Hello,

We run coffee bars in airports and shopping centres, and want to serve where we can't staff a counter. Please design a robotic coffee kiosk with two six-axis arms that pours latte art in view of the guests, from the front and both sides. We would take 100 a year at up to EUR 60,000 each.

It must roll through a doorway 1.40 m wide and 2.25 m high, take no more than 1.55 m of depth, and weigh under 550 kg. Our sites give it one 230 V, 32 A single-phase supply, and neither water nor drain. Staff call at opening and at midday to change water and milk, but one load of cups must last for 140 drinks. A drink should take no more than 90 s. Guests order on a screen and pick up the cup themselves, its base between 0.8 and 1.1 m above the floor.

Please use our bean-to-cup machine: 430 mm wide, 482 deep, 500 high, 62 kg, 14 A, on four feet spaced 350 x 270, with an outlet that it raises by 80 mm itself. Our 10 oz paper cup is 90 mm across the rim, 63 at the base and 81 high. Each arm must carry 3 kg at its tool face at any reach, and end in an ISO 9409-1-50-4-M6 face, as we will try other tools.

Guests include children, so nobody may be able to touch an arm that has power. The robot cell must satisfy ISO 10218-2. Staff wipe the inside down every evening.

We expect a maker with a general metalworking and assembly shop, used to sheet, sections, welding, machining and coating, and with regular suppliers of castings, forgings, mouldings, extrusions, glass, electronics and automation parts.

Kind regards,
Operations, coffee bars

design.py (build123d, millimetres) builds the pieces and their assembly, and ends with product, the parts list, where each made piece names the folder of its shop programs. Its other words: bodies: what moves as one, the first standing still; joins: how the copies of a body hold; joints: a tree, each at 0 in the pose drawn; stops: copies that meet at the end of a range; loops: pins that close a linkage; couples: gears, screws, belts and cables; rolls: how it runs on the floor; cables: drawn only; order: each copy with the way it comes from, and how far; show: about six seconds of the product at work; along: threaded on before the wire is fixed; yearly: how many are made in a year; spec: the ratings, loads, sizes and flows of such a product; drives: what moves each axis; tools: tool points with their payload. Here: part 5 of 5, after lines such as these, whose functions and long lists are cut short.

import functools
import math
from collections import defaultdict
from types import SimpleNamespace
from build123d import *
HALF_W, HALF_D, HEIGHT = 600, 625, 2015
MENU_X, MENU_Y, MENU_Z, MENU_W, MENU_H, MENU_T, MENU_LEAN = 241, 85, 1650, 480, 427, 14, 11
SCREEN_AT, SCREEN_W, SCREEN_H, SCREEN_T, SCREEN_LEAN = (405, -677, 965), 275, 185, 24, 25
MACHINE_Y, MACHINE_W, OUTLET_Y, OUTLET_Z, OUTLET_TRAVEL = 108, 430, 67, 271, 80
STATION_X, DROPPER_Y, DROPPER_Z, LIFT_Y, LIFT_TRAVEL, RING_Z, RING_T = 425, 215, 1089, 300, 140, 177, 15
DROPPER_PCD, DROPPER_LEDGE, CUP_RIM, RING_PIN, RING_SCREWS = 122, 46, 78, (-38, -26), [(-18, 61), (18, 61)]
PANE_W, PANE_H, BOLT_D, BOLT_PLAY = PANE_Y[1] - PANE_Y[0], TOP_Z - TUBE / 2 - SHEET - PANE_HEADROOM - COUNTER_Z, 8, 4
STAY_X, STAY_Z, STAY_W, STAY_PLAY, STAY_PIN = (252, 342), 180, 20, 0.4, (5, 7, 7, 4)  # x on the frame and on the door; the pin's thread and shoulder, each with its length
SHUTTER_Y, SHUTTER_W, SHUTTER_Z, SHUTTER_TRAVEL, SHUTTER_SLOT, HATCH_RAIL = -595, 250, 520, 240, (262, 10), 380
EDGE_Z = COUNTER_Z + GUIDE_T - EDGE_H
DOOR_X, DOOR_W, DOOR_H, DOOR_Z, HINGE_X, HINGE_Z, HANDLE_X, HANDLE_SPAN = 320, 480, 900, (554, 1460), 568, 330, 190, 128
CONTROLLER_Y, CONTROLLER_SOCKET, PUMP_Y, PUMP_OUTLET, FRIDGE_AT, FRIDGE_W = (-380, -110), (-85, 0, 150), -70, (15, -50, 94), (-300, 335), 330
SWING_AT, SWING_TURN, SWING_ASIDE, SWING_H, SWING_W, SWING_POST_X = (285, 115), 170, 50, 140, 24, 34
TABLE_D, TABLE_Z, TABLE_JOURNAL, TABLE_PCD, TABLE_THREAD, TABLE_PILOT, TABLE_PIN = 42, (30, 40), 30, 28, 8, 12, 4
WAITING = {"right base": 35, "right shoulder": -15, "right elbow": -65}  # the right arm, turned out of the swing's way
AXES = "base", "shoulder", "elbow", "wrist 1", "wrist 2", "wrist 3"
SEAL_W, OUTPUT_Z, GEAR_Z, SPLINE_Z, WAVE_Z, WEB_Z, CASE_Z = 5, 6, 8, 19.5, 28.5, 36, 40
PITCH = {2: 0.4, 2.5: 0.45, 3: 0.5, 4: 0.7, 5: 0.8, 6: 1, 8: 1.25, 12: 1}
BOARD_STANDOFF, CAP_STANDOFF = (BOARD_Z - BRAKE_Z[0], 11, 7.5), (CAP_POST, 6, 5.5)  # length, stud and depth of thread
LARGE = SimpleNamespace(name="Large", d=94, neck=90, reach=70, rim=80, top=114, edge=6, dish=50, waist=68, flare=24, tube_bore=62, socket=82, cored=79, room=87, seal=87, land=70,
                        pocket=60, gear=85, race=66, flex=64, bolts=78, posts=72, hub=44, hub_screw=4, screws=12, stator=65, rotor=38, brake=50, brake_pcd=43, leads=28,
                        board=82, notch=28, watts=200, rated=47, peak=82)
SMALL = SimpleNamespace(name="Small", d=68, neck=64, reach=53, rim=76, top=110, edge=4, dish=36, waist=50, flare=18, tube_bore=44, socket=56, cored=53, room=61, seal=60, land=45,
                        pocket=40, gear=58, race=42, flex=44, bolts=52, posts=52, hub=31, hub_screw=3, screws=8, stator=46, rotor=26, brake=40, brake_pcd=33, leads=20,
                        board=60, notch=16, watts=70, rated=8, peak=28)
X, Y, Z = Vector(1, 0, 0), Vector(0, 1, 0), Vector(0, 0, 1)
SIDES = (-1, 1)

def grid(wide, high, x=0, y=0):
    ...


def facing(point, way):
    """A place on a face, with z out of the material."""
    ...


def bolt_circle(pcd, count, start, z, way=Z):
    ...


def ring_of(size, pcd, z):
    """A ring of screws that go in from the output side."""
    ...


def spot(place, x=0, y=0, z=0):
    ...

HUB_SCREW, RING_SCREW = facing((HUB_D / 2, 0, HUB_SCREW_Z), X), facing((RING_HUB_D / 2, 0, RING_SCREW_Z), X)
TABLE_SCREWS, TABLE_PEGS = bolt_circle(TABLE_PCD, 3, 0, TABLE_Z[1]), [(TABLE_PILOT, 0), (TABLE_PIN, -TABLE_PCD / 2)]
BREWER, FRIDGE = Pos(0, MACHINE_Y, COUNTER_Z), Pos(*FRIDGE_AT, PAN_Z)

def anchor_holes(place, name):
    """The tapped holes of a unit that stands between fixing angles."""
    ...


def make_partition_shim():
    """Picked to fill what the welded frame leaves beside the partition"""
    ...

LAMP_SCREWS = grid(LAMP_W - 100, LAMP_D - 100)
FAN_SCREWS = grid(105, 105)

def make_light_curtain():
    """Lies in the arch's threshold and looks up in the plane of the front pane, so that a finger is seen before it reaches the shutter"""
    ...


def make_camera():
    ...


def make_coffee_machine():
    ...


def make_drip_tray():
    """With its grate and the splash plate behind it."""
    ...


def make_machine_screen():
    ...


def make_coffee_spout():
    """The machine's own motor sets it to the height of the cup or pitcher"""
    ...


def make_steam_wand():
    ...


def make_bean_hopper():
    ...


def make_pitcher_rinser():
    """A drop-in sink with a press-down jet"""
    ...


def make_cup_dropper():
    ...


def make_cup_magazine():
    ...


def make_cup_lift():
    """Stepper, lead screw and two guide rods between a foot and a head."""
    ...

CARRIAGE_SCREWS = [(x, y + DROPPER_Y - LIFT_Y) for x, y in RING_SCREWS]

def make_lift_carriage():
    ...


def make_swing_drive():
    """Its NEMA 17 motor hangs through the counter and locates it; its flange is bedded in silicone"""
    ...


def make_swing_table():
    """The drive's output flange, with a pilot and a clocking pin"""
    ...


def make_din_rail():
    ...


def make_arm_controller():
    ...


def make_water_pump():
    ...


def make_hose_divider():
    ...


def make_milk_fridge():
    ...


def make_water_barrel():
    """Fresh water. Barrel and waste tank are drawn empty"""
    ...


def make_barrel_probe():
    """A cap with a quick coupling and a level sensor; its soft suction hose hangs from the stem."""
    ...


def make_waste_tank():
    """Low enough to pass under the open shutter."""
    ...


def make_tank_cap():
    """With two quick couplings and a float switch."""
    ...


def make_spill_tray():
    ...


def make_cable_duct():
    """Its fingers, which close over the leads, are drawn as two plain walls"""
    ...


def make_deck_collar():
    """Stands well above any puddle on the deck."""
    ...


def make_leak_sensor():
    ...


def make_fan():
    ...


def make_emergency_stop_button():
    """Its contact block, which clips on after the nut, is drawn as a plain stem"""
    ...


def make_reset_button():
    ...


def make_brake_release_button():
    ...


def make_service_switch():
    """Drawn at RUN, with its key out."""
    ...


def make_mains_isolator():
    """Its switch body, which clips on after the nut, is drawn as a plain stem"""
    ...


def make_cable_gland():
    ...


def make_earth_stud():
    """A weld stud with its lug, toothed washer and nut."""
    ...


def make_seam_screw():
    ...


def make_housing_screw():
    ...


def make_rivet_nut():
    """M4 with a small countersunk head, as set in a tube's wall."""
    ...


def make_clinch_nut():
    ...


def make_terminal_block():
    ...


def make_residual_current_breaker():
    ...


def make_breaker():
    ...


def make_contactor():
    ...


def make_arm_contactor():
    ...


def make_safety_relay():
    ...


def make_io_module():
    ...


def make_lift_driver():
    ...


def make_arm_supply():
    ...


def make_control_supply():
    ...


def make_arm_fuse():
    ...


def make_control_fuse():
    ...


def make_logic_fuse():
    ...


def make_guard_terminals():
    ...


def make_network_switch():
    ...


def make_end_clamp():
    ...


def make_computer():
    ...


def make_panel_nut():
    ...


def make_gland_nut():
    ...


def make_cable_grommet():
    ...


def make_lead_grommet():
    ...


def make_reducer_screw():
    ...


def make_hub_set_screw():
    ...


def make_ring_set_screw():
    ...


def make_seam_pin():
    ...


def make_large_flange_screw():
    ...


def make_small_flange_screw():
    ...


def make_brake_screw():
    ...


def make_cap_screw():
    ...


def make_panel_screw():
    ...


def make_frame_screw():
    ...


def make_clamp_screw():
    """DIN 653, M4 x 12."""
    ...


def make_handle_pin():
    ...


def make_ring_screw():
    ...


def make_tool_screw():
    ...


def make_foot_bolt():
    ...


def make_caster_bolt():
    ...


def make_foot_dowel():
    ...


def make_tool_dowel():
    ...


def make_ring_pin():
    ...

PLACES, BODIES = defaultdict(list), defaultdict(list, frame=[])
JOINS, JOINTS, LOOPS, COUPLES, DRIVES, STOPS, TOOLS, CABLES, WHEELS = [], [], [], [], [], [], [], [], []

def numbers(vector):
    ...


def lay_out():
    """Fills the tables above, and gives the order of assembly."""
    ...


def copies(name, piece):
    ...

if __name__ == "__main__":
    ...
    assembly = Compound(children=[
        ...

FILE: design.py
        *copies("Light curtain", make_light_curtain()),  # Light curtain
        *copies("Camera", make_camera()),  # Camera
        *copies("Coffee machine", make_coffee_machine()),  # Coffee machine
        *copies("Drip tray", make_drip_tray()),  # Drip tray
        *copies("Machine screen", make_machine_screen()),  # Machine screen
        *copies("Coffee spout", make_coffee_spout()),  # Coffee spout
        *copies("Steam wand", make_steam_wand()),  # Steam wand
        *copies("Bean hopper", make_bean_hopper()),  # Bean hopper
        *copies("Pitcher rinser", make_pitcher_rinser()),  # Pitcher rinser
        *copies("Cup dropper", make_cup_dropper()),  # Cup dropper
        *copies("Cup magazine", make_cup_magazine()),  # Cup magazine
        *copies("Cup lift", make_cup_lift()),  # Cup lift
        *copies("Lift carriage", make_lift_carriage()),  # Lift carriage
        *copies("Swing drive", make_swing_drive()),  # Swing drive
        *copies("Swing table", make_swing_table()),  # Swing table
        *copies("DIN rail", make_din_rail()),  # DIN rail
        *copies("Terminal block", make_terminal_block()),  # Terminal block
        *copies("Residual-current breaker", make_residual_current_breaker()),  # Residual-current breaker
        *copies("Breaker", make_breaker()),  # Breaker
        *copies("Contactor", make_contactor()),  # Contactor
        *copies("Arm contactor", make_arm_contactor()),  # Arm contactor
        *copies("Safety relay", make_safety_relay()),  # Safety relay
        *copies("IO module", make_io_module()),  # IO module
        *copies("Lift driver", make_lift_driver()),  # Lift driver
        *copies("Arm supply", make_arm_supply()),  # Arm supply
        *copies("Control supply", make_control_supply()),  # Control supply
        *copies("Arm fuse", make_arm_fuse()),  # Arm fuse
        *copies("Control fuse", make_control_fuse()),  # Control fuse
        *copies("Logic fuse", make_logic_fuse()),  # Logic fuse
        *copies("Guard terminals", make_guard_terminals()),  # Guard terminals
        *copies("Network switch", make_network_switch()),  # Network switch
        *copies("End clamp", make_end_clamp()),  # End clamp
        *copies("Computer", make_computer()),  # Computer
        *copies("Arm controller", make_arm_controller()),  # Arm controller
        *copies("Water pump", make_water_pump()),  # Water pump
        *copies("Hose divider", make_hose_divider()),  # Hose divider
        *copies("Milk fridge", make_milk_fridge()),  # Milk fridge
        *copies("Water barrel", make_water_barrel()),  # Water barrel
        *copies("Barrel probe", make_barrel_probe()),  # Barrel probe
        *copies("Waste tank", make_waste_tank()),  # Waste tank
        *copies("Tank cap", make_tank_cap()),  # Tank cap
        *copies("Spill tray", make_spill_tray()),  # Spill tray
        *copies("Leak sensor", make_leak_sensor()),  # Leak sensor
        *copies("Fan", make_fan()),  # Fan
        *copies("Emergency stop button", make_emergency_stop_button()),  # Emergency stop button
        *copies("Reset button", make_reset_button()),  # Reset button
        *copies("Service switch", make_service_switch()),  # Service switch
        *copies("Brake release button", make_brake_release_button()),  # Brake release button
        *copies("Mains isolator", make_mains_isolator()),  # Mains isolator
        *copies("Cable gland", make_cable_gland()),  # Cable gland
        *copies("Earth stud", make_earth_stud()),  # Earth stud
        *copies("Panel nut", make_panel_nut()),  # Panel nut
        *copies("Gland nut", make_gland_nut()),  # Gland nut
        *copies("Cable grommet", make_cable_grommet()),  # Cable grommet
        *copies("Lead grommet", make_lead_grommet()),  # Lead grommet
        *copies("Deck collar", make_deck_collar()),  # Deck collar
        *copies("Cable duct", make_cable_duct()),  # Cable duct
        *copies("Partition shim", make_partition_shim()),  # Partition shim
        *copies("Rivet nut", make_rivet_nut()),  # Rivet nut
        *copies("Clinch nut", make_clinch_nut()),  # Clinch nut
        *copies("Seam screw", make_seam_screw()),  # Seam screw
        *copies("Housing screw", make_housing_screw()),  # Housing screw
        *copies("Reducer screw", make_reducer_screw()),  # Reducer screw
        *copies("Hub set screw", make_hub_set_screw()),  # Hub set screw
        *copies("Ring set screw", make_ring_set_screw()),  # Ring set screw
        *copies("Seam pin", make_seam_pin()),  # Seam pin
        *copies("Large flange screw", make_large_flange_screw()),  # Large flange screw
        *copies("Small flange screw", make_small_flange_screw()),  # Small flange screw
        *copies("Brake screw", make_brake_screw()),  # Brake screw
        *copies("Cap screw", make_cap_screw()),  # Cap screw
        *copies("Panel screw", make_panel_screw()),  # Panel screw
        *copies("Frame screw", make_frame_screw()),  # Frame screw
        *copies("Clamp screw", make_clamp_screw()),  # Clamp screw
        *copies("Ring screw", make_ring_screw()),  # Ring screw
        *copies("Tool screw", make_tool_screw()),  # Tool screw
        *copies("Foot bolt", make_foot_bolt()),  # Foot bolt
        *copies("Caster bolt", make_caster_bolt()),  # Caster bolt
        *copies("Foot dowel", make_foot_dowel()),  # Foot dowel
        *copies("Tool dowel", make_tool_dowel()),  # Tool dowel
        *copies("Handle pin", make_handle_pin()),  # Handle pin
        *copies("Ring pin", make_ring_pin()),  # Ring pin
    ])


# ---------------------------------------------------------------- The product
def made(folder, material, finish, **more):
    return {"folder": folder, "material": material, "finish": finish, **more}


def bought(name, finish, grams, **more):
    return {"bought": name, "finish": finish, "grams": grams, **more}


def threads(places, d, length, male=False, pitch=None):
    return [{"male": male, "d": d, "pitch": pitch or PITCH[d], "from": numbers(p.position), "to": numbers(spot(p, z=-length))} for p in places]


def standoff_threads(length, stud, thread):
    return threads([Pos(0, 0, length)], 2.5, thread) + threads([Location()], 2.5, stud, True)


def pose(side, *angles):
    return {f"{side} {axis}": angle for axis, angle in zip(AXES, angles)}


def fork_pose(base, shoulder, elbow, wrist):
    """The left arm with its fork level."""
    return pose("left", base, shoulder, elbow, shoulder + elbow - 207, wrist, 38)


INTO_NICHE = [fork_pose(130, 46, 47, 79), fork_pose(140, 53, 35, 69), fork_pose(147, 58.5, 23, 62), fork_pose(152.5, 64.5, 10, 56.5)]  # a straight line
BY_COFFEE, OVER_RINSER = fork_pose(95, 64, 7, 64), pose("right", -12.5, -89, -10, 112, 56.5, 6)
BY_OUTLET = pose("right", 0, -47, 18, 124, 74, 180)
UNDER_COFFEE, BY_SWING = fork_pose(112, 78.5, -21.5, 37), fork_pose(81, 50, 4, 47)
UNDER_SWING = [fork_pose(102.5, 76, 2, -3.5), fork_pose(99.1, 81.7, -11.8, -0.2), fork_pose(97.1, 86.6, -23.4, 1.8)]  # a straight line
OFF_SWING = [fork_pose(97.1, 82, -25.1, 1.8), fork_pose(94.5, 84.7, -31, 4.5), fork_pose(90.5, 91, -44.5, 8)]  # up, and out through the swing fork's mouth
OFF_TRAY = [fork_pose(112.2, 82.2, -19.7, 36.8), fork_pose(110.6, 75.9, -5.4, 38.4), fork_pose(108, 69, 10.5, 41.5)]  # down, and back from the cup
HOME = pose("left", *[0] * 6) | pose("right", *[0] * 6)
S235, DC01, STAINLESS, AL6061, A356 = "mild steel S235", "steel DC01", "stainless steel 304", "aluminium 6061-T6", "aluminium A356"
BLACK, WHITE, ORANGE = "#333333 paint", "#f4f2f0 paint", "#fca968 paint"
LARGE_REDUCER = "flat strain wave reducer size 25, 100:1, 47 N m at 2000 rpm, 75 N m mean, 110 N m peak, with crossed roller output bearing"
SMALL_REDUCER = "flat strain wave reducer size 17, 100:1, 16 N m at 2000 rpm, 37 N m peak, with crossed roller output bearing"
LARGE_MOTOR, SMALL_MOTOR = "frameless servo motor 65 x 12, 48 V 200 W, 0.66 N m", "frameless servo motor 46 x 12, 48 V 70 W, 0.22 N m"
LARGE_BRAKE, SMALL_BRAKE = "spring-applied brake 0.7 N m, 48 V 5 W", "spring-applied brake 0.3 N m, 48 V 4 W"
ROTOR_BEARING, TUBE_BEARING = "sealed deep groove ball bearing 6802-2RS, 15 x 24 x 5", "deep groove ball bearing 6700-2Z, 10 x 15 x 4"
MACHINE = "bean-to-cup coffee machine with grinder, brewer, milk frother and outlet motor, 230 V 3200 W, with thermostat and thermal fuse"
MENU, DROPPER = "menu display with light strip, VESA 100, 24 V 25 W", "automatic cup dropper with magazine for 80 cups, 24 V 6 W"
LIFT = "lead screw slide Tr8 x 8, stroke 140, with NEMA 17 stepper motor and encoder, 24 V"
SWING_DRIVE = "rotary actuator 5:1, 1 N m, with output bearing, NEMA 17 stepper motor, absolute encoder and built-in positioning driver, IP65, 24 V 12 W"
CASTER, HINGE = "levelling swivel caster, wheel 60, 300 kg, plate 90 x 90", "steel cabinet hinge, 180 degrees, screw-on and weld-on leaves"
PANEL_LOCK, MIDDLE_LOCK, DOOR_LOCK = (f"weld-on quarter-turn cam lock with key and detent, grip {grip}" for grip in (55, 15, 19))
PIVOT_HINGE = "concealed steel cabinet hinge, screw-on and weld-on leaves"
SHUTTER_DRIVE = "enclosed lead screw slide Tr8 x 12, stroke 240, with NEMA 17 stepper motor, encoder and brake, 24 V"
PANE_BOLT = "weld-on slide bolt 8 mm with a ball detent at each end and a two-channel interlock switch, 24 V"
PANEL_THREAD = threads([Location()], 22, 14, True, 1.5)
ORDER = lay_out()

product = {
    "name": "Robotic coffee kiosk with two six-axis arms",
    "yearly": 100,
    "pieces": {
        "Runner": made("runner", S235, BLACK),
        "Base rail": made("base_rail", S235, BLACK),
        "Front upright": made("front_upright", S235, BLACK),
        "Rear upright": made("rear_upright", S235, BLACK),
        "Base side rail": made("base_side_rail", S235, BLACK),
        "Counter side rail": made("counter_side_rail", S235, BLACK),
        "Front rail": made("front_rail", S235, BLACK),
        "Hatch rail": made("hatch_rail", S235, BLACK),
        "Counter rail": made("counter_rail", S235, BLACK),
        "Partition rail": made("partition_rail", S235, BLACK),
        "Deck bearer": made("deck_bearer", S235, BLACK),
        "Arm rail": made("arm_rail", S235, BLACK),
        "Cabin upright": made("cabin_upright", S235, BLACK),
        "Roof side rail": made("roof_side_rail", S235, BLACK),
        "Roof rail": made("roof_rail", S235, BLACK),
        "Caster plate": made("caster_plate", S235, BLACK),
        "Arm plate": made("arm_plate", S235, BLACK),
        "Arm riser": made("arm_riser", S235, BLACK),
        "Screen stand": made("screen_stand", S235, BLACK),
        "Lock keeper": made("lock_keeper", S235, BLACK),
        "Stay bracket": made("stay_bracket", S235, BLACK),
        "Door stay": made("door_stay", STAINLESS, "stainless steel"),
        "Floor pan": made("floor_pan", STAINLESS, "stainless steel"),
        "Rear deck": made("rear_deck", STAINLESS, "stainless steel"),
        "Barrel nest": made("barrel_nest", STAINLESS, "stainless steel"),
        "Drip hood": made("drip_hood", STAINLESS, "stainless steel"),
        "Fixing angle": made("fixing_angle", STAINLESS, "stainless steel"),
        "Pitcher bracket": made("pitcher_bracket", STAINLESS, "stainless steel"),
        "Cup fork": made("cup_fork", STAINLESS, "stainless steel"),
        "Swing fork": made("swing_fork", STAINLESS, "stainless steel"),
        "Counter": made("counter", STAINLESS, BLACK),
        "Electrical plate": made("electrical_plate", "galvanised steel DX51D", "zinc steel"),
        "Partition": made("partition", DC01, BLACK),
        "Ceiling": made("ceiling", DC01, BLACK),
        "Corner post": made("corner_post", DC01, BLACK),
        "Cabin side": made("cabin_side", DC01, BLACK),
        "Rear pillar": made("rear_pillar", DC01, BLACK),
        "Roof bracket": made("roof_bracket", DC01, BLACK),
        "Left side panel": made("left_side_panel", DC01, BLACK),
        "Right side panel": made("right_side_panel", DC01, BLACK),
        "Panel cleat": made("panel_cleat", DC01, BLACK),
        "Front panel": made("front_panel", DC01, BLACK),
        "Panel stiffener": made("panel_stiffener", DC01, BLACK),
        "Mullion": made("mullion", DC01, BLACK),
        "Rear door": made("rear_door", DC01, BLACK),
        "Menu bracket": made("menu_bracket", DC01, BLACK),
        "Dropper stand": made("dropper_stand", S235, BLACK),
        "Trim run": made("trim_run", "aluminium 6063-T6", ORANGE),
        "Trim bow": made("trim_bow", "aluminium 6063-T6", ORANGE),
        "Arch edging": made("arch_edging", "acrylic", "#f9a630 plastic"),
        "Roof cap": made("roof_cap", "ABS V0", "#333333 plastic"),
        "Screen housing": made("screen_housing", "PA12", "#3c3e42 paint"),
        "Cup pedestal": made("cup_pedestal", "acetal (POM)", "black plastic"),
        "Shutter guide": made("shutter_guide", "acetal (POM)", "black plastic"),
        "Tag spacer": made("tag_spacer", "ABS", "black plastic"),
        "Cup ring": made("cup_ring", AL6061, "aluminium"),
        "Handle clamp": made("handle_clamp", AL6061, "aluminium"),
        "Tool flange": made("tool_flange", AL6061, "aluminium"),
        "Arm foot": made("arm_foot", A356, "#4a4d52 paint"),
        "Elbow": made("elbow", A356, WHITE),
        "Upper arm tube": made("upper_arm_tube", AL6061, WHITE),
        "Forearm tube": made("forearm_tube", AL6061, WHITE),
        "Rotor shaft": made("rotor_shaft", "alloy steel 42CrMo4", "steel"),
        "Cable tube": made("cable_tube", STAINLESS, "stainless steel"),
        "Encoder hub": made("encoder_hub", AL6061, "aluminium"),
        "Large housing": made("large_housing", A356, WHITE),
        "Large cap": made("large_cap", "ABS", "#f4f2f0 plastic"),
        "Large cap gasket": made("large_cap_gasket", "foam", "#f4f2f0 plastic"),
        "Large seam band": made("large_seam_band", "rubber EPDM", "black rubber"),
        "Large output flange": made("large_output_flange", AL6061, "#2a2a2a aluminium"),
        "Large motor case": made("large_motor_case", AL6061, "aluminium"),
        "Large end shield": made("large_end_shield", AL6061, "aluminium"),
        "Large drive board": made("large_drive_board", "FR4", "green plastic"),
        "Large circular spline": bought(LARGE_REDUCER, "steel", 290),
        "Large flexspline": bought(LARGE_REDUCER, "steel", 60),
        "Large wave generator": bought(LARGE_REDUCER, "steel", 120),
        "Large output bearing outer": bought(LARGE_REDUCER, "steel", 185),
        "Large output bearing inner": bought(LARGE_REDUCER, "steel", 295, threads=threads(ring_of(LARGE, LARGE.hub, OUTPUT_Z), LARGE.hub_screw, 10)),
        "Large stator": bought(LARGE_MOTOR, "copper", 190),
        "Large rotor": bought(LARGE_MOTOR, "steel", 70),
        "Large brake": bought(LARGE_BRAKE, "blackened steel", 115),
        "Large brake disc": bought(LARGE_BRAKE, "steel", 14),
        "Large lip seal": bought("radial shaft lip seal 70 x 87 x 5, NBR", "black rubber", 12, material="rubber NBR"),
        "Small housing": made("small_housing", A356, WHITE),
        "Small cap": made("small_cap", "ABS", "#f4f2f0 plastic"),
        "Small cap gasket": made("small_cap_gasket", "foam", "#f4f2f0 plastic"),
        "Small seam band": made("small_seam_band", "rubber EPDM", "black rubber"),
        "Small output flange": made("small_output_flange", AL6061, "#2a2a2a aluminium"),
        "Small motor case": made("small_motor_case", AL6061, "aluminium"),
        "Small end shield": made("small_end_shield", AL6061, "aluminium"),
        "Small drive board": made("small_drive_board", "FR4", "green plastic"),
        "Small circular spline": bought(SMALL_REDUCER, "steel", 125),
        "Small flexspline": bought(SMALL_REDUCER, "steel", 30),
        "Small wave generator": bought(SMALL_REDUCER, "steel", 55),
        "Small output bearing outer": bought(SMALL_REDUCER, "steel", 100),
        "Small output bearing inner": bought(SMALL_REDUCER, "steel", 100, threads=threads(ring_of(SMALL, SMALL.hub, OUTPUT_Z), SMALL.hub_screw, 10)),
        "Small stator": bought(SMALL_MOTOR, "copper", 115),
        "Small rotor": bought(SMALL_MOTOR, "steel", 28),
        "Small brake": bought(SMALL_BRAKE, "blackened steel", 70),
        "Small brake disc": bought(SMALL_BRAKE, "steel", 9),
        "Small lip seal": bought("radial shaft lip seal 45 x 60 x 5, NBR", "black rubber", 8, material="rubber NBR"),
        "Bearing outer ring": bought(ROTOR_BEARING, "steel", 4.7),
        "Bearing inner ring": bought(ROTOR_BEARING, "steel", 2.7),
        "Tube bearing outer ring": bought(TUBE_BEARING, "steel", 1.2),
        "Tube bearing inner ring": bought(TUBE_BEARING, "steel", 0.7),
        "Inner seal": bought("radial shaft lip seal 13 x 19 x 3, NBR", "black rubber", 1, material="rubber NBR"),
        "Circlip": bought("circlip DIN 471 14 x 1", "blackened steel", 0.6, flexible=True),
        "Motor encoder ring": bought("magnetic encoder ring 31 x 22, 64 poles", "blackened steel", 9),
        "Output encoder ring": bought("absolute magnetic encoder ring 20, nonius track, on a hub for a 10 shaft", "blackened steel", 6, threads=threads([RING_SCREW], 2, 2.5)),
        "Encoder read head": bought("dual magnetic encoder read head, 3.6 high, air gap 0.4, 19 bit, SPI, 3.3 V", "black plastic", 1),
        "Bus plug": bought("two-pole right-angle board header with anchor leg and keyed crimp plugs, round plus and square minus, for 2.5 mm2, 30 A", "black plastic", 3),
        "Core clip": bought("push-in nylon strain relief clip for two cores of 2.7", "white plastic", 0.1, material="PA6", flexible=True),
        "CAN plug": bought("Molex Pico-Clasp 1 x 4 side-entry header with keyed, latching plug, 1 A", "white plastic", 0.3),
        "Arm plug": bought("keyed M23 plug, two 30 A poles and four screened signal poles", "steel", 90, threads=threads([Location()], 23, 10, True, 1)),
        "Motor plug": bought("Molex Pico-Lock 2.0 1 x 6 side-entry header with keyed plug, two 6.5 A contacts a phase", "black plastic", 1),
        "Brake plug": bought("Molex PicoBlade 1 x 2 header with keyed plug, 1 A", "white plastic", 0.2),
        "Lead bush": bought("nylon cable bush 5 x 3.8 x 7", "white plastic", 0.1, material="PA6"),
        "Lead sleeve": bought("nylon tube 4 x 3, cut to 42", "black plastic", 0.3, material="PA6"),
        "Board standoff": bought("hexagon standoff M2.5 x 27, male-female, with nylon patch", "zinc steel", 3.8, threads=standoff_threads(*BOARD_STANDOFF)),
        "Cap standoff": bought("hexagon standoff M2.5 x 8, male-female, with nylon patch", "zinc steel", 1.1, threads=standoff_threads(*CAP_STANDOFF)),
        "Tool socket": bought("M8 socket, 4 poles, with a cap that holds the 120 ohm CAN terminator", "steel", 6, threads=threads([Location()], 8, 15, True, 1)),
        "Pitcher": bought("milk pitcher 900 ml with strap handle, pierced 4.1", "#d98f3f paint", 290, material=STAINLESS),
        "Paper cup": bought("paper cup 10 oz", "#d9b68a paint", 9, material="card", prop=True),
        "Front pane": bought("toughened glass 6 mm, cut to outline", "clear", 16800, material="glass"),
        "Side pane": bought(f"toughened glass 6 mm, {PANE_W:g} x {PANE_H:g}, polished edges", "clear", 11850, material="glass"),
        "Pane track": bought("self-adhesive sliding track for 6 mm glass, with end stops", "clear", 70, material="PC"),
        "Track pile": bought("self-adhesive pile weatherstrip 6 x 5", "grey plastic", 12, material="felt"),
        "Pane bolt case": bought(PANE_BOLT, BLACK, 80, material=S235),
        "Pane bolt": bought(PANE_BOLT, "zinc steel", 40),
        "Shutter": bought(f"toughened glass 6 mm, {SHUTTER_W} x {EDGE_Z - SHUTTER_Z}, polished edges", "clear", 1220, material="glass"),
        "Safety edge": bought("self-adhesive pressure-sensitive safety edge 6 x 17 x 250, ISO 13856-2, 8k2 end resistor", "black rubber", 20, material="rubber EPDM"),
        "Shutter slide": bought(SHUTTER_DRIVE, "aluminium", 1150),
        "Shutter carriage": bought(SHUTTER_DRIVE, "aluminium", 130),
        "Guard switch": bought("coded RFID guard switch, two channels, PL e, range 15, 24 V", "yellow plastic", 40),
        "Guard tag": bought("self-adhesive coded tag for an RFID guard switch", "yellow plastic", 6),
        "Panel lock body": bought(PANEL_LOCK, "blackened steel", 90, material=S235),
        "Panel lock cam": bought(PANEL_LOCK, "blackened steel", 50),
        "Middle lock body": bought(MIDDLE_LOCK, "blackened steel", 40, material=S235),
        "Middle lock cam": bought(MIDDLE_LOCK, "blackened steel", 28),
        "Door lock body": bought(DOOR_LOCK, "blackened steel", 45, material=S235),
        "Door lock cam": bought(DOOR_LOCK, "blackened steel", 30),
        "Pivot frame leaf": bought(PIVOT_HINGE, BLACK, 190, material=S235),
        "Pivot door leaf": bought(PIVOT_HINGE, BLACK, 5.5, material=S235),
        "Stay pin": bought("shoulder screw DIN 923 M5 x 4, 5.8 zinc-plated, with thread lock", "zinc steel", 4, threads=threads([Location()], *STAY_PIN[:2], True)),
        "Hinge frame leaf": bought(HINGE, BLACK, 130, material=S235),
        "Hinge door leaf": bought(HINGE, BLACK, 30, material=S235),
        "Door handle": bought("bow handle 128", "black plastic", 45, threads=threads([facing((0, s * HANDLE_SPAN / 2, 0), -Z) for s in SIDES], 4, 12)),
        "Door interlock": bought("magnetic guard lock with two-channel interlock switch, 24 V 3 W", "red plastic", 70, threads=threads([facing((0, s * 22, 0), -Z) for s in SIDES], 4, 11)),
        "Interlock actuator": bought("bond-on armature plate with coded tag for a magnetic guard lock", "zinc steel", 22),
        "Caster top": bought(CASTER, BLACK, 300),
        "Caster fork": bought(CASTER, BLACK, 700),
        "Caster wheel": bought(CASTER, "black plastic", 100),
        "Menu panel": bought(MENU, "#3a3a36 plastic", 3200, threads=threads([facing((x, y, -MENU_T), -Z) for x, y in grid(100, 100)], 4, 10)),
        "Menu light": bought(MENU, "#f6f8d0 plastic", 60),
        "Touchscreen": bought("10.1 inch touch display, VESA 75, 24 V 8 W", "#f4f0ee plastic", 650, threads=threads([facing((x, y, -SCREEN_T), -Z) for x, y in grid(75, 75)], 4, 10)),
        "Ceiling lamp": bought("LED panel lamp with opal cover, 3000 K, 24 V 30 W", "#fff4dc plastic", 1600, threads=threads([Pos(x, y) for x, y in LAMP_SCREWS], 4, 11)),
        "Cup sensor": bought("diffuse optical sensor M12 x 1, IP67, 24 V, set with thread sealant", "stainless steel", 30, threads=threads([Pos(0, 0, -0.5)], 12, 35.5, True)),
        "Sensor nut": bought("lock nut M12 x 1", "stainless steel", 5, threads=threads([Pos(0, 0, 5)], 12, 5)),
        "Light curtain": bought("diffuse light curtain 204 long, range 300, taught to the arch, two self-testing outputs, 24 V", "black plastic", 40),
        "Camera": bought("USB camera module, 5 V 1 W", "black plastic", 25),
        "Coffee machine": bought(MACHINE, "#5c4f48 paint", 57000, threads=threads(anchor_holes(BREWER, "machine"), 4, 10)),
        "Drip tray": bought(MACHINE, "#8a8683 paint", 2400),
        "Machine screen": bought(MACHINE, "black plastic", 200),
        "Coffee spout": bought(MACHINE, "stainless steel", 900),
        "Steam wand": bought(MACHINE, "stainless steel", 150),
        "Bean hopper": bought(MACHINE, "#555358 plastic", 1350),
        "Pitcher rinser": bought("drop-in pitcher rinser with press-down jet", "stainless steel", 750),
        "Cup dropper": bought(DROPPER, "stainless steel", 900, threads=threads(bolt_circle(DROPPER_PCD, 3, 90, 0, -Z), 4, 11)),
        "Cup magazine": bought(DROPPER, "#4a4648 plastic", 450),
        "Cup lift": bought(LIFT, "blackened steel", 850),
        "Lift carriage": bought(LIFT, "aluminium", 250, threads=threads([Pos(x, y, RING_Z) for x, y in CARRIAGE_SCREWS], 4, 12)),
        "Swing drive": bought(SWING_DRIVE, "black paint", 620),
        "Swing table": bought(SWING_DRIVE, "stainless steel", 160, threads=threads(TABLE_SCREWS, 4, TABLE_THREAD)),
        "DIN rail": bought("DIN rail 35 x 7.5 x 580", "zinc steel", 200),
        "Terminal block": bought("terminal block set L, N, PE, 6 mm2, with DIN rail clip", "grey plastic", 120),
        "Residual-current breaker": bought("residual-current breaker 230 V 40 A 30 mA, with DIN rail clip", "white plastic", 210),
        "Breaker": bought("circuit breaker (fuse) 230 V C16, with DIN rail clip", "white plastic", 120),
        "Contactor": bought("three-pole contactor 230 V 18 A with mirror contact, coil 24 V, with DIN rail clip", "grey plastic", 350),
        "Arm contactor": bought("two-pole contactor 60 V DC 32 A with mirror contact, coil 24 V, with DIN rail clip", "grey plastic", 400),
        "Safety relay": bought("two-channel safety relay 24 V for contacts, sensor outputs and 8k2 edges, monitored or automatic reset, 15 ms, with DIN rail clip", "yellow plastic", 200),
        "IO module": bought("Ethernet I/O module, 16 inputs, 8 relay outputs, 24 V, with DIN rail clip", "green plastic", 300),
        "Lift driver": bought("closed-loop stepper driver 24 V 2 A with positioning controller, Modbus TCP, safe torque off and brake output, with DIN rail clip", "black plastic", 200),
        "Arm supply": bought("power supply 230 V to 48 V 20 A 960 W, 30 A for 4 s, with DIN rail clip", "aluminium", 2400),
        "Control supply": bought("power supply 230 V to 24 V 20 A 480 W, with DIN rail clip", "aluminium", 1200),
        "Arm fuse": bought("two-channel electronic fuse 48 V 2 x 20 A, slow, with DIN rail clip", "grey plastic", 200),
        "Control fuse": bought("eight-channel electronic fuse 24 V, each set from 1 to 6 A, with DIN rail clip", "grey plastic", 260),
        "Logic fuse": bought("four-channel electronic fuse 48 V 4 x 1 A with soft start, with DIN rail clip", "grey plastic", 160),
        "Guard terminals": bought("three-tier terminal block set, 14 x 1.5 mm2, with DIN rail clip", "grey plastic", 140),
        "Network switch": bought("eight-port Ethernet switch, 24 V 4 W, with DIN rail clip", "grey plastic", 280),
        "End clamp": bought("screw-tightened end clamp, with DIN rail clip", "grey plastic", 12),
        "Computer": bought("fanless computer with 4G modem, 24 V 40 W, with DIN rail clip", "black paint", 1500),
        "Arm controller": bought("six-axis motion controller with brake chopper, soft start and fused brake output with release input, 48 V 30 A, logic 24 V, CAN", "grey paint", 4500,
                                 threads=threads([Pos(CONTROLLER_SOCKET)], 23, 12, pitch=1)),
        "Water pump": bought("diaphragm water pump 3 bar with pressure switch, on rubber mounts, 24 V 45 W", "black plastic", 1600),
        "Hose divider": bought("push-in Y-piece with stem for 8 mm hose, food grade", "white plastic", 12, material="acetal (POM)"),
        "Milk fridge": bought("milk fridge 20 L with level sensor, 230 V 70 W", "black paint", 14000, threads=threads(anchor_holes(FRIDGE, "fridge"), 4, 10)),
        "Water barrel": bought("water barrel 18 L", "#7fb2d8 plastic", 750, material="PET"),
        "Barrel probe": bought("barrel cap with soft silicone suction hose, self-sealing quick coupling and plug-in level sensor", "white plastic", 110),
        "Waste tank": bought("waste water canister 19 L", "#d8d8d0 plastic", 900, material="HDPE"),
        "Tank cap": bought("canister cap with two self-sealing quick couplings and plug-in float switch", "white plastic", 130),
        "Spill tray": bought("spill tray 640 x 510 x 80, 24 L", "black plastic", 1600, material="ABS"),
        "Leak sensor": bought("leak sensor 24 V", "white plastic", 25),
        "Fan": bought("fan 120 x 25 with guard and M4 inserts, 24 V 3 W", "black plastic", 160, threads=threads([facing((x, y, 0), -Z) for x, y in FAN_SCREWS], 4, 25)),
        "Emergency stop button": bought("emergency stop button 22 mm, two break contacts", "red plastic", 60, threads=PANEL_THREAD),
        "Reset button": bought("push button 22 mm, two make contacts", "blue plastic", 35, threads=PANEL_THREAD),
        "Service switch": bought("key switch 22 mm, RUN and SERVICE, three break and three make contacts", "black plastic", 80, threads=PANEL_THREAD),
        "Brake release button": bought("hold-to-run push button 22 mm with panel seal, IP67, 48 V 2 A", "black plastic", 35, threads=PANEL_THREAD),
        "Mains isolator": bought("rotary mains isolator switch 230 V 32 A, 22 mm fixing", "yellow plastic", 130, threads=PANEL_THREAD),
        "Cable gland": bought("cable gland M25 x 1.5 with strain relief", "black plastic", 18, threads=threads([Location()], 25, 10, True, 1.5)),
        "Earth stud": bought("weld-on earth stud M5 with ring lug, toothed lock washer and nut", "stainless steel", 4, material=STAINLESS),
        "Panel nut": bought("lock nut M22 x 1.5", "black plastic", 3, threads=threads([Pos(0, 0, 5)], 22, 5, pitch=1.5)),
        "Gland nut": bought("lock nut M25 x 1.5", "black plastic", 4, threads=threads([Pos(0, 0, 5)], 25, 5, pitch=1.5)),
        "Cable grommet": bought("push-in cable grommet for a 50 hole", "black rubber", 6, material="rubber EPDM"),
        "Lead grommet": bought("push-in cable grommet for a 20 hole", "black rubber", 2, material="rubber EPDM"),
        "Deck collar": bought("raised cable bush for a 50 hole, bedded in silicone", "black plastic", 18, material="PA6"),
        "Cable duct": bought("self-adhesive slotted cable duct 40 x 30 x 800", "grey plastic", 150, material="PVC"),
        "Partition shim": bought("peelable shim washer 4.3 x 16, up to 4 thick", "stainless steel", 3),
        "Rivet nut": bought("blind rivet nut M4, knurled, small countersunk head", "zinc steel", 1.3, set=True, threads=threads([Pos(0, 0, -3.2)], 4, 7.8)),
        "Clinch nut": {"bought": "CLINCH M4", "finish": "stainless steel"},
        "Seam screw": {"bought": "ISO10642 M3x10 A4-80 with thread lock"},
        "Housing screw": {"bought": "TAPPING 2.9x13"},
        "Reducer screw": {"bought": "ISO4762 M3x40 12.9 with thread lock", "finish": "blackened steel"},
        "Hub set screw": {"bought": "ISO4026 M2.5x6 with thread lock", "finish": "blackened steel"},
        "Ring set screw": {"bought": "ISO4026 M2x3 with thread lock", "finish": "blackened steel"},
        "Seam pin": {"bought": "ISO2338 4x8"},
        "Large flange screw": {"bought": "ISO4762 M4x16 12.9 with thread lock", "finish": "blackened steel"},
        "Small flange screw": {"bought": "ISO4762 M3x16 12.9 with thread lock", "finish": "blackened steel"},
        "Brake screw": {"bought": "ISO4762 M2.5x12 A2 with thread lock"},
        "Cap screw": {"bought": "ISO7380 M2.5x6 A2 with sealant under the head"},
        "Panel screw": {"bought": "ISO7380 M4x10 with nylon patch", "finish": "blackened steel"},
        "Frame screw": {"bought": "ISO7380 M4x16 with nylon patch", "finish": "blackened steel"},
        "Clamp screw": bought("knurled thumb screw DIN 653 M4 x 12, A2, with nylon patch", "stainless steel", 6.5, threads=threads([Location()], 4, 12, True)),
        "Ring screw": {"bought": "ISO4762 M4x25 A2 with thread lock"},
        "Tool screw": {"bought": "ISO4762 M6x12 A2 with thread lock"},
        "Foot bolt": {"bought": "ISO4762 M6x45 12.9 with thread lock", "finish": "blackened steel"},
        "Caster bolt": {"bought": "ISO4762 M8x12 8.8 with thread lock", "finish": "blackened steel"},
        "Foot dowel": {"bought": "ISO2338 5x28"},
        "Tool dowel": {"bought": "ISO2338 6x10"},
        "Handle pin": {"bought": "ISO2338 4x8 A2"},
        "Ring pin": {"bought": "ISO2338 6x45"},
    },
    "bodies": BODIES,
    "joins": JOINS,
    "joints": JOINTS,
    "stops": STOPS,
    "loops": LOOPS,
    "couples": COUPLES,
    "drives": DRIVES,
    "tools": TOOLS,
    "rolls": {"along": [0, 1, 0], "wheels": WHEELS},

    # Rails
    #   230 V, 32 A: gland, isolator, residual-current breaker, terminal block, three C16 breakers for the coffee machine (14 A), the fridge with the control
    #     supply (2.6 A) and the two arm supplies (9 A). Live, neutral and earth of each run are drawn as one cable
    #   Earth: frame, electrical plate, mullion, counter, deck, both side panels and the five doors each have a welded stud.
    #   48 V, 20 A and 30 A for 4 s, for each arm, from its own supply, which stays on. It makes three rails with one return:
    #     motor bus: a slow 20 A fuse, a pole of both arm contactors in series, the controller. 16.9 A with all six motors at their rating, 25 A at their peak;
    #     logic, 0.15 A: a 1 A logic fuse ahead of the contactors. From it each drive board makes its 12 V and 3.3 V, so processors, encoders and CAN never go off;
    #     brakes, 0.56 A: the controller's 1 A output, fed from behind the contactors, or from a second 1 A logic fuse through service switch and release button.
    #   24 V, 20 A, 15.5 A used: control supply through the eight channels of the control fuse:
    #     1 (2 A) safety relays, contactor coils, guard switches, light curtain; 2 (1 A) the guard locks' magnets, through the service switch;
    #     3 (3 A) I/O module, sensors, fans, lamp; 4 (3 A) computer, network switch; 5 (2 A) the controllers' logic;
    #     6 (6 A) motion rail, through safety relay 3: lift drivers, pump, droppers, cup swing; 7 (3 A) both menus; 8 (1 A) order screen.
    # Arms: the motor bus (2 x 2.5 mm2 on coded 30 A plugs, J1 and J2) and the signal lead (CAN pair, logic and brake rails, 4 x 0.08 mm2, J3 and J4) run from the
    #   plug on the controller through the six drive boards. Blank plugs shut the sixth board's J2. No supply reaches the tool socket, only the CAN pair, which its
    #   cap ends. On each board: motor on J5 (three half bridges, 7 A peak, two 0.5 mm2 cores a phase), brake on J6 (low-side switch, 2 x 0.14 mm2), both encoders
    #   by the read head J7.
    # Stop, safety relay 1: the button, in two channels. It drops both mains contactors (coffee machine with its outlet motor) and relay 3.
    # Guards, safety relay 3: four rear interlocks, front door switch, two pane bolts and the service switch, chained in two channels at the guard terminals.
    #   It opens the motion rail and drops relay 2; the coffee machine stays on, to be cleaned. Relays 1 and 3 come back only by the reset button.
    # Hatch, safety relay 2: the shutter's switch. Unless the shutter is shut it keeps both arm contactors open, so that the motors are dead and the brakes on,
    #   and tells both controllers.
    # Shutter, safety relay 4: light curtain and safety edge. Either takes the torque off lift driver 3 and drops its brake, with no software between:
    #   35 ms, or 7 mm at full speed, of the 10 that the tripped edge still gives.
    # Service: the key drops relay 3, unlocks the rear doors, tells the I/O module and makes the release buttons live, also under an emergency stop. While one is
    #   held, the joint chosen on the order screen has its brake off and its windings shorted, so that it can be moved by hand and doesn't fall.
    # Lift drivers: 1 left lift, 2 right lift, 3 shutter with its brake. Each reads its encoder, homes on the lower stop and takes positions over the network.
    # Computer: through the network switch both controllers, the three lift drivers and the I/O module; directly coffee machine, order screen, menus, camera.
    # I/O module: cup sensor, the level sensors of barrel, waste tank and milk fridge, both leak sensors, service switch and the four relays' states in;
    #   fans and lamp out; pump and droppers out, from the motion rail.
    # Cup swing: its driver is built in. One lead from the I/O module brings the motion rail (0.5 A) and two outputs that call its three taught positions,
    #   and takes "in position" back. The right lift passes its height only while it is out of the niche, and it swings fully out only while the right arm waits.
    "cables": CABLES,
    "order": ORDER,
    "show": [
        {"light": True, "seconds": 0.1},
        {"move": {"shutter": SHUTTER_TRAVEL, "coffee outlet": OUTLET_TRAVEL, "left cup lift": -60}, "seconds": 1.2},
        {"move": {"cup swing": SWING_ASIDE}, "seconds": 0.3},  # only now the motor bus charges and the brakes lift
        {"move": fork_pose(74, 35, 1, 116) | {"right cup lift": LIFT_TRAVEL}, "seconds": 1.2},  # the right lift catches the next cup
        {"move": INTO_NICHE[0] | BY_OUTLET | {"right cup lift": 65}, "seconds": 1},
        *({"move": step, "seconds": 0.1, "steady": True} for step in INTO_NICHE[1:3]),
        {"move": INTO_NICHE[3] | pose("right", -32, -73, -3, 122, 109, 180), "seconds": 0.25},  # fork round the cup, pitcher under the milk
        {"move": BY_OUTLET | {"left cup lift": -125}, "seconds": 0.55},  # the lift leaves its cup in the fork
        {"move": INTO_NICHE[2] | pose("right", 36, -18, -21, 192, 137, 179), "seconds": 0.4},
        *({"move": step, "seconds": 0.1, "steady": True} for step in INTO_NICHE[1::-1]),
        {"move": fork_pose(104, 36, 21, 116) | pose("right", 40, -30, -15, 176, 200, 180), "seconds": 0.4},
        {"move": BY_COFFEE | {"cup swing": 0}, "seconds": 0.3},
        {"move": UNDER_COFFEE, "seconds": 0.2},
        {"move": BY_COFFEE, "seconds": 0.2},
        {"move": pose("left", 2, 22, 21, -139, 73, 5) | pose("right", 26, -39, -4, 156, 213, 136), "seconds": 0.55},  # the fork tilts the cup to the pitcher
        {"move": pose("left", -1, 34, 26, -142, 70, 31) | pose("right", 17, -51, -26, 166, 222, 111), "seconds": 0.4},  # and levels it as it fills
        {"move": pose("left", 5, 44, 16, -143, 62, 33) | pose("right", -16, -39, 3, 149, 133, 56), "seconds": 0.5},
        {"move": fork_pose(21, 63, -19, 43) | OVER_RINSER, "seconds": 0.5},  # over the pedestal
        {"move": fork_pose(21, 68, -11.5, 43) | pose("right", -12.5, -99.5, -8.5, 100, 56.5, 6), "seconds": 0.2},
        {"move": fork_pose(14, 52, 10, 50) | OVER_RINSER, "seconds": 0.2},
        {"move": HOME | {"right cup lift": 0}, "seconds": 0.7},  # the right lift leaves its cup in the swing fork
        {"move": BY_SWING | WAITING | {"cup swing": SWING_TURN}, "seconds": 1},  # which brings it to the left arm
        {"move": UNDER_SWING[0], "seconds": 0.3},
        *({"move": step, "seconds": 0.1, "steady": True} for step in UNDER_SWING[1:] + OFF_SWING),
        {"move": fork_pose(75, 68, 5, 23), "seconds": 0.3},
        {"move": BY_SWING, "seconds": 0.2},
        {"move": BY_COFFEE, "seconds": 0.2},
        {"move": UNDER_COFFEE, "seconds": 0.2},
        *({"move": step, "seconds": 0.1, "steady": True} for step in OFF_TRAY),  # the cup stands ready for the next order
        {"move": BY_COFFEE, "seconds": 0.2},
        {"move": HOME | {"cup swing": 0}, "seconds": 1},
        {"move": {"shutter": 0, "coffee outlet": 0, "left cup lift": 0}, "seconds": 1.2},  # the arms are braked and their motors dead, and the drink is offered
    ],
    "spec": {"size": [2 * HALF_W, None, HEIGHT], "grams": 470000, "volts": 230, "watts": 5500},
}
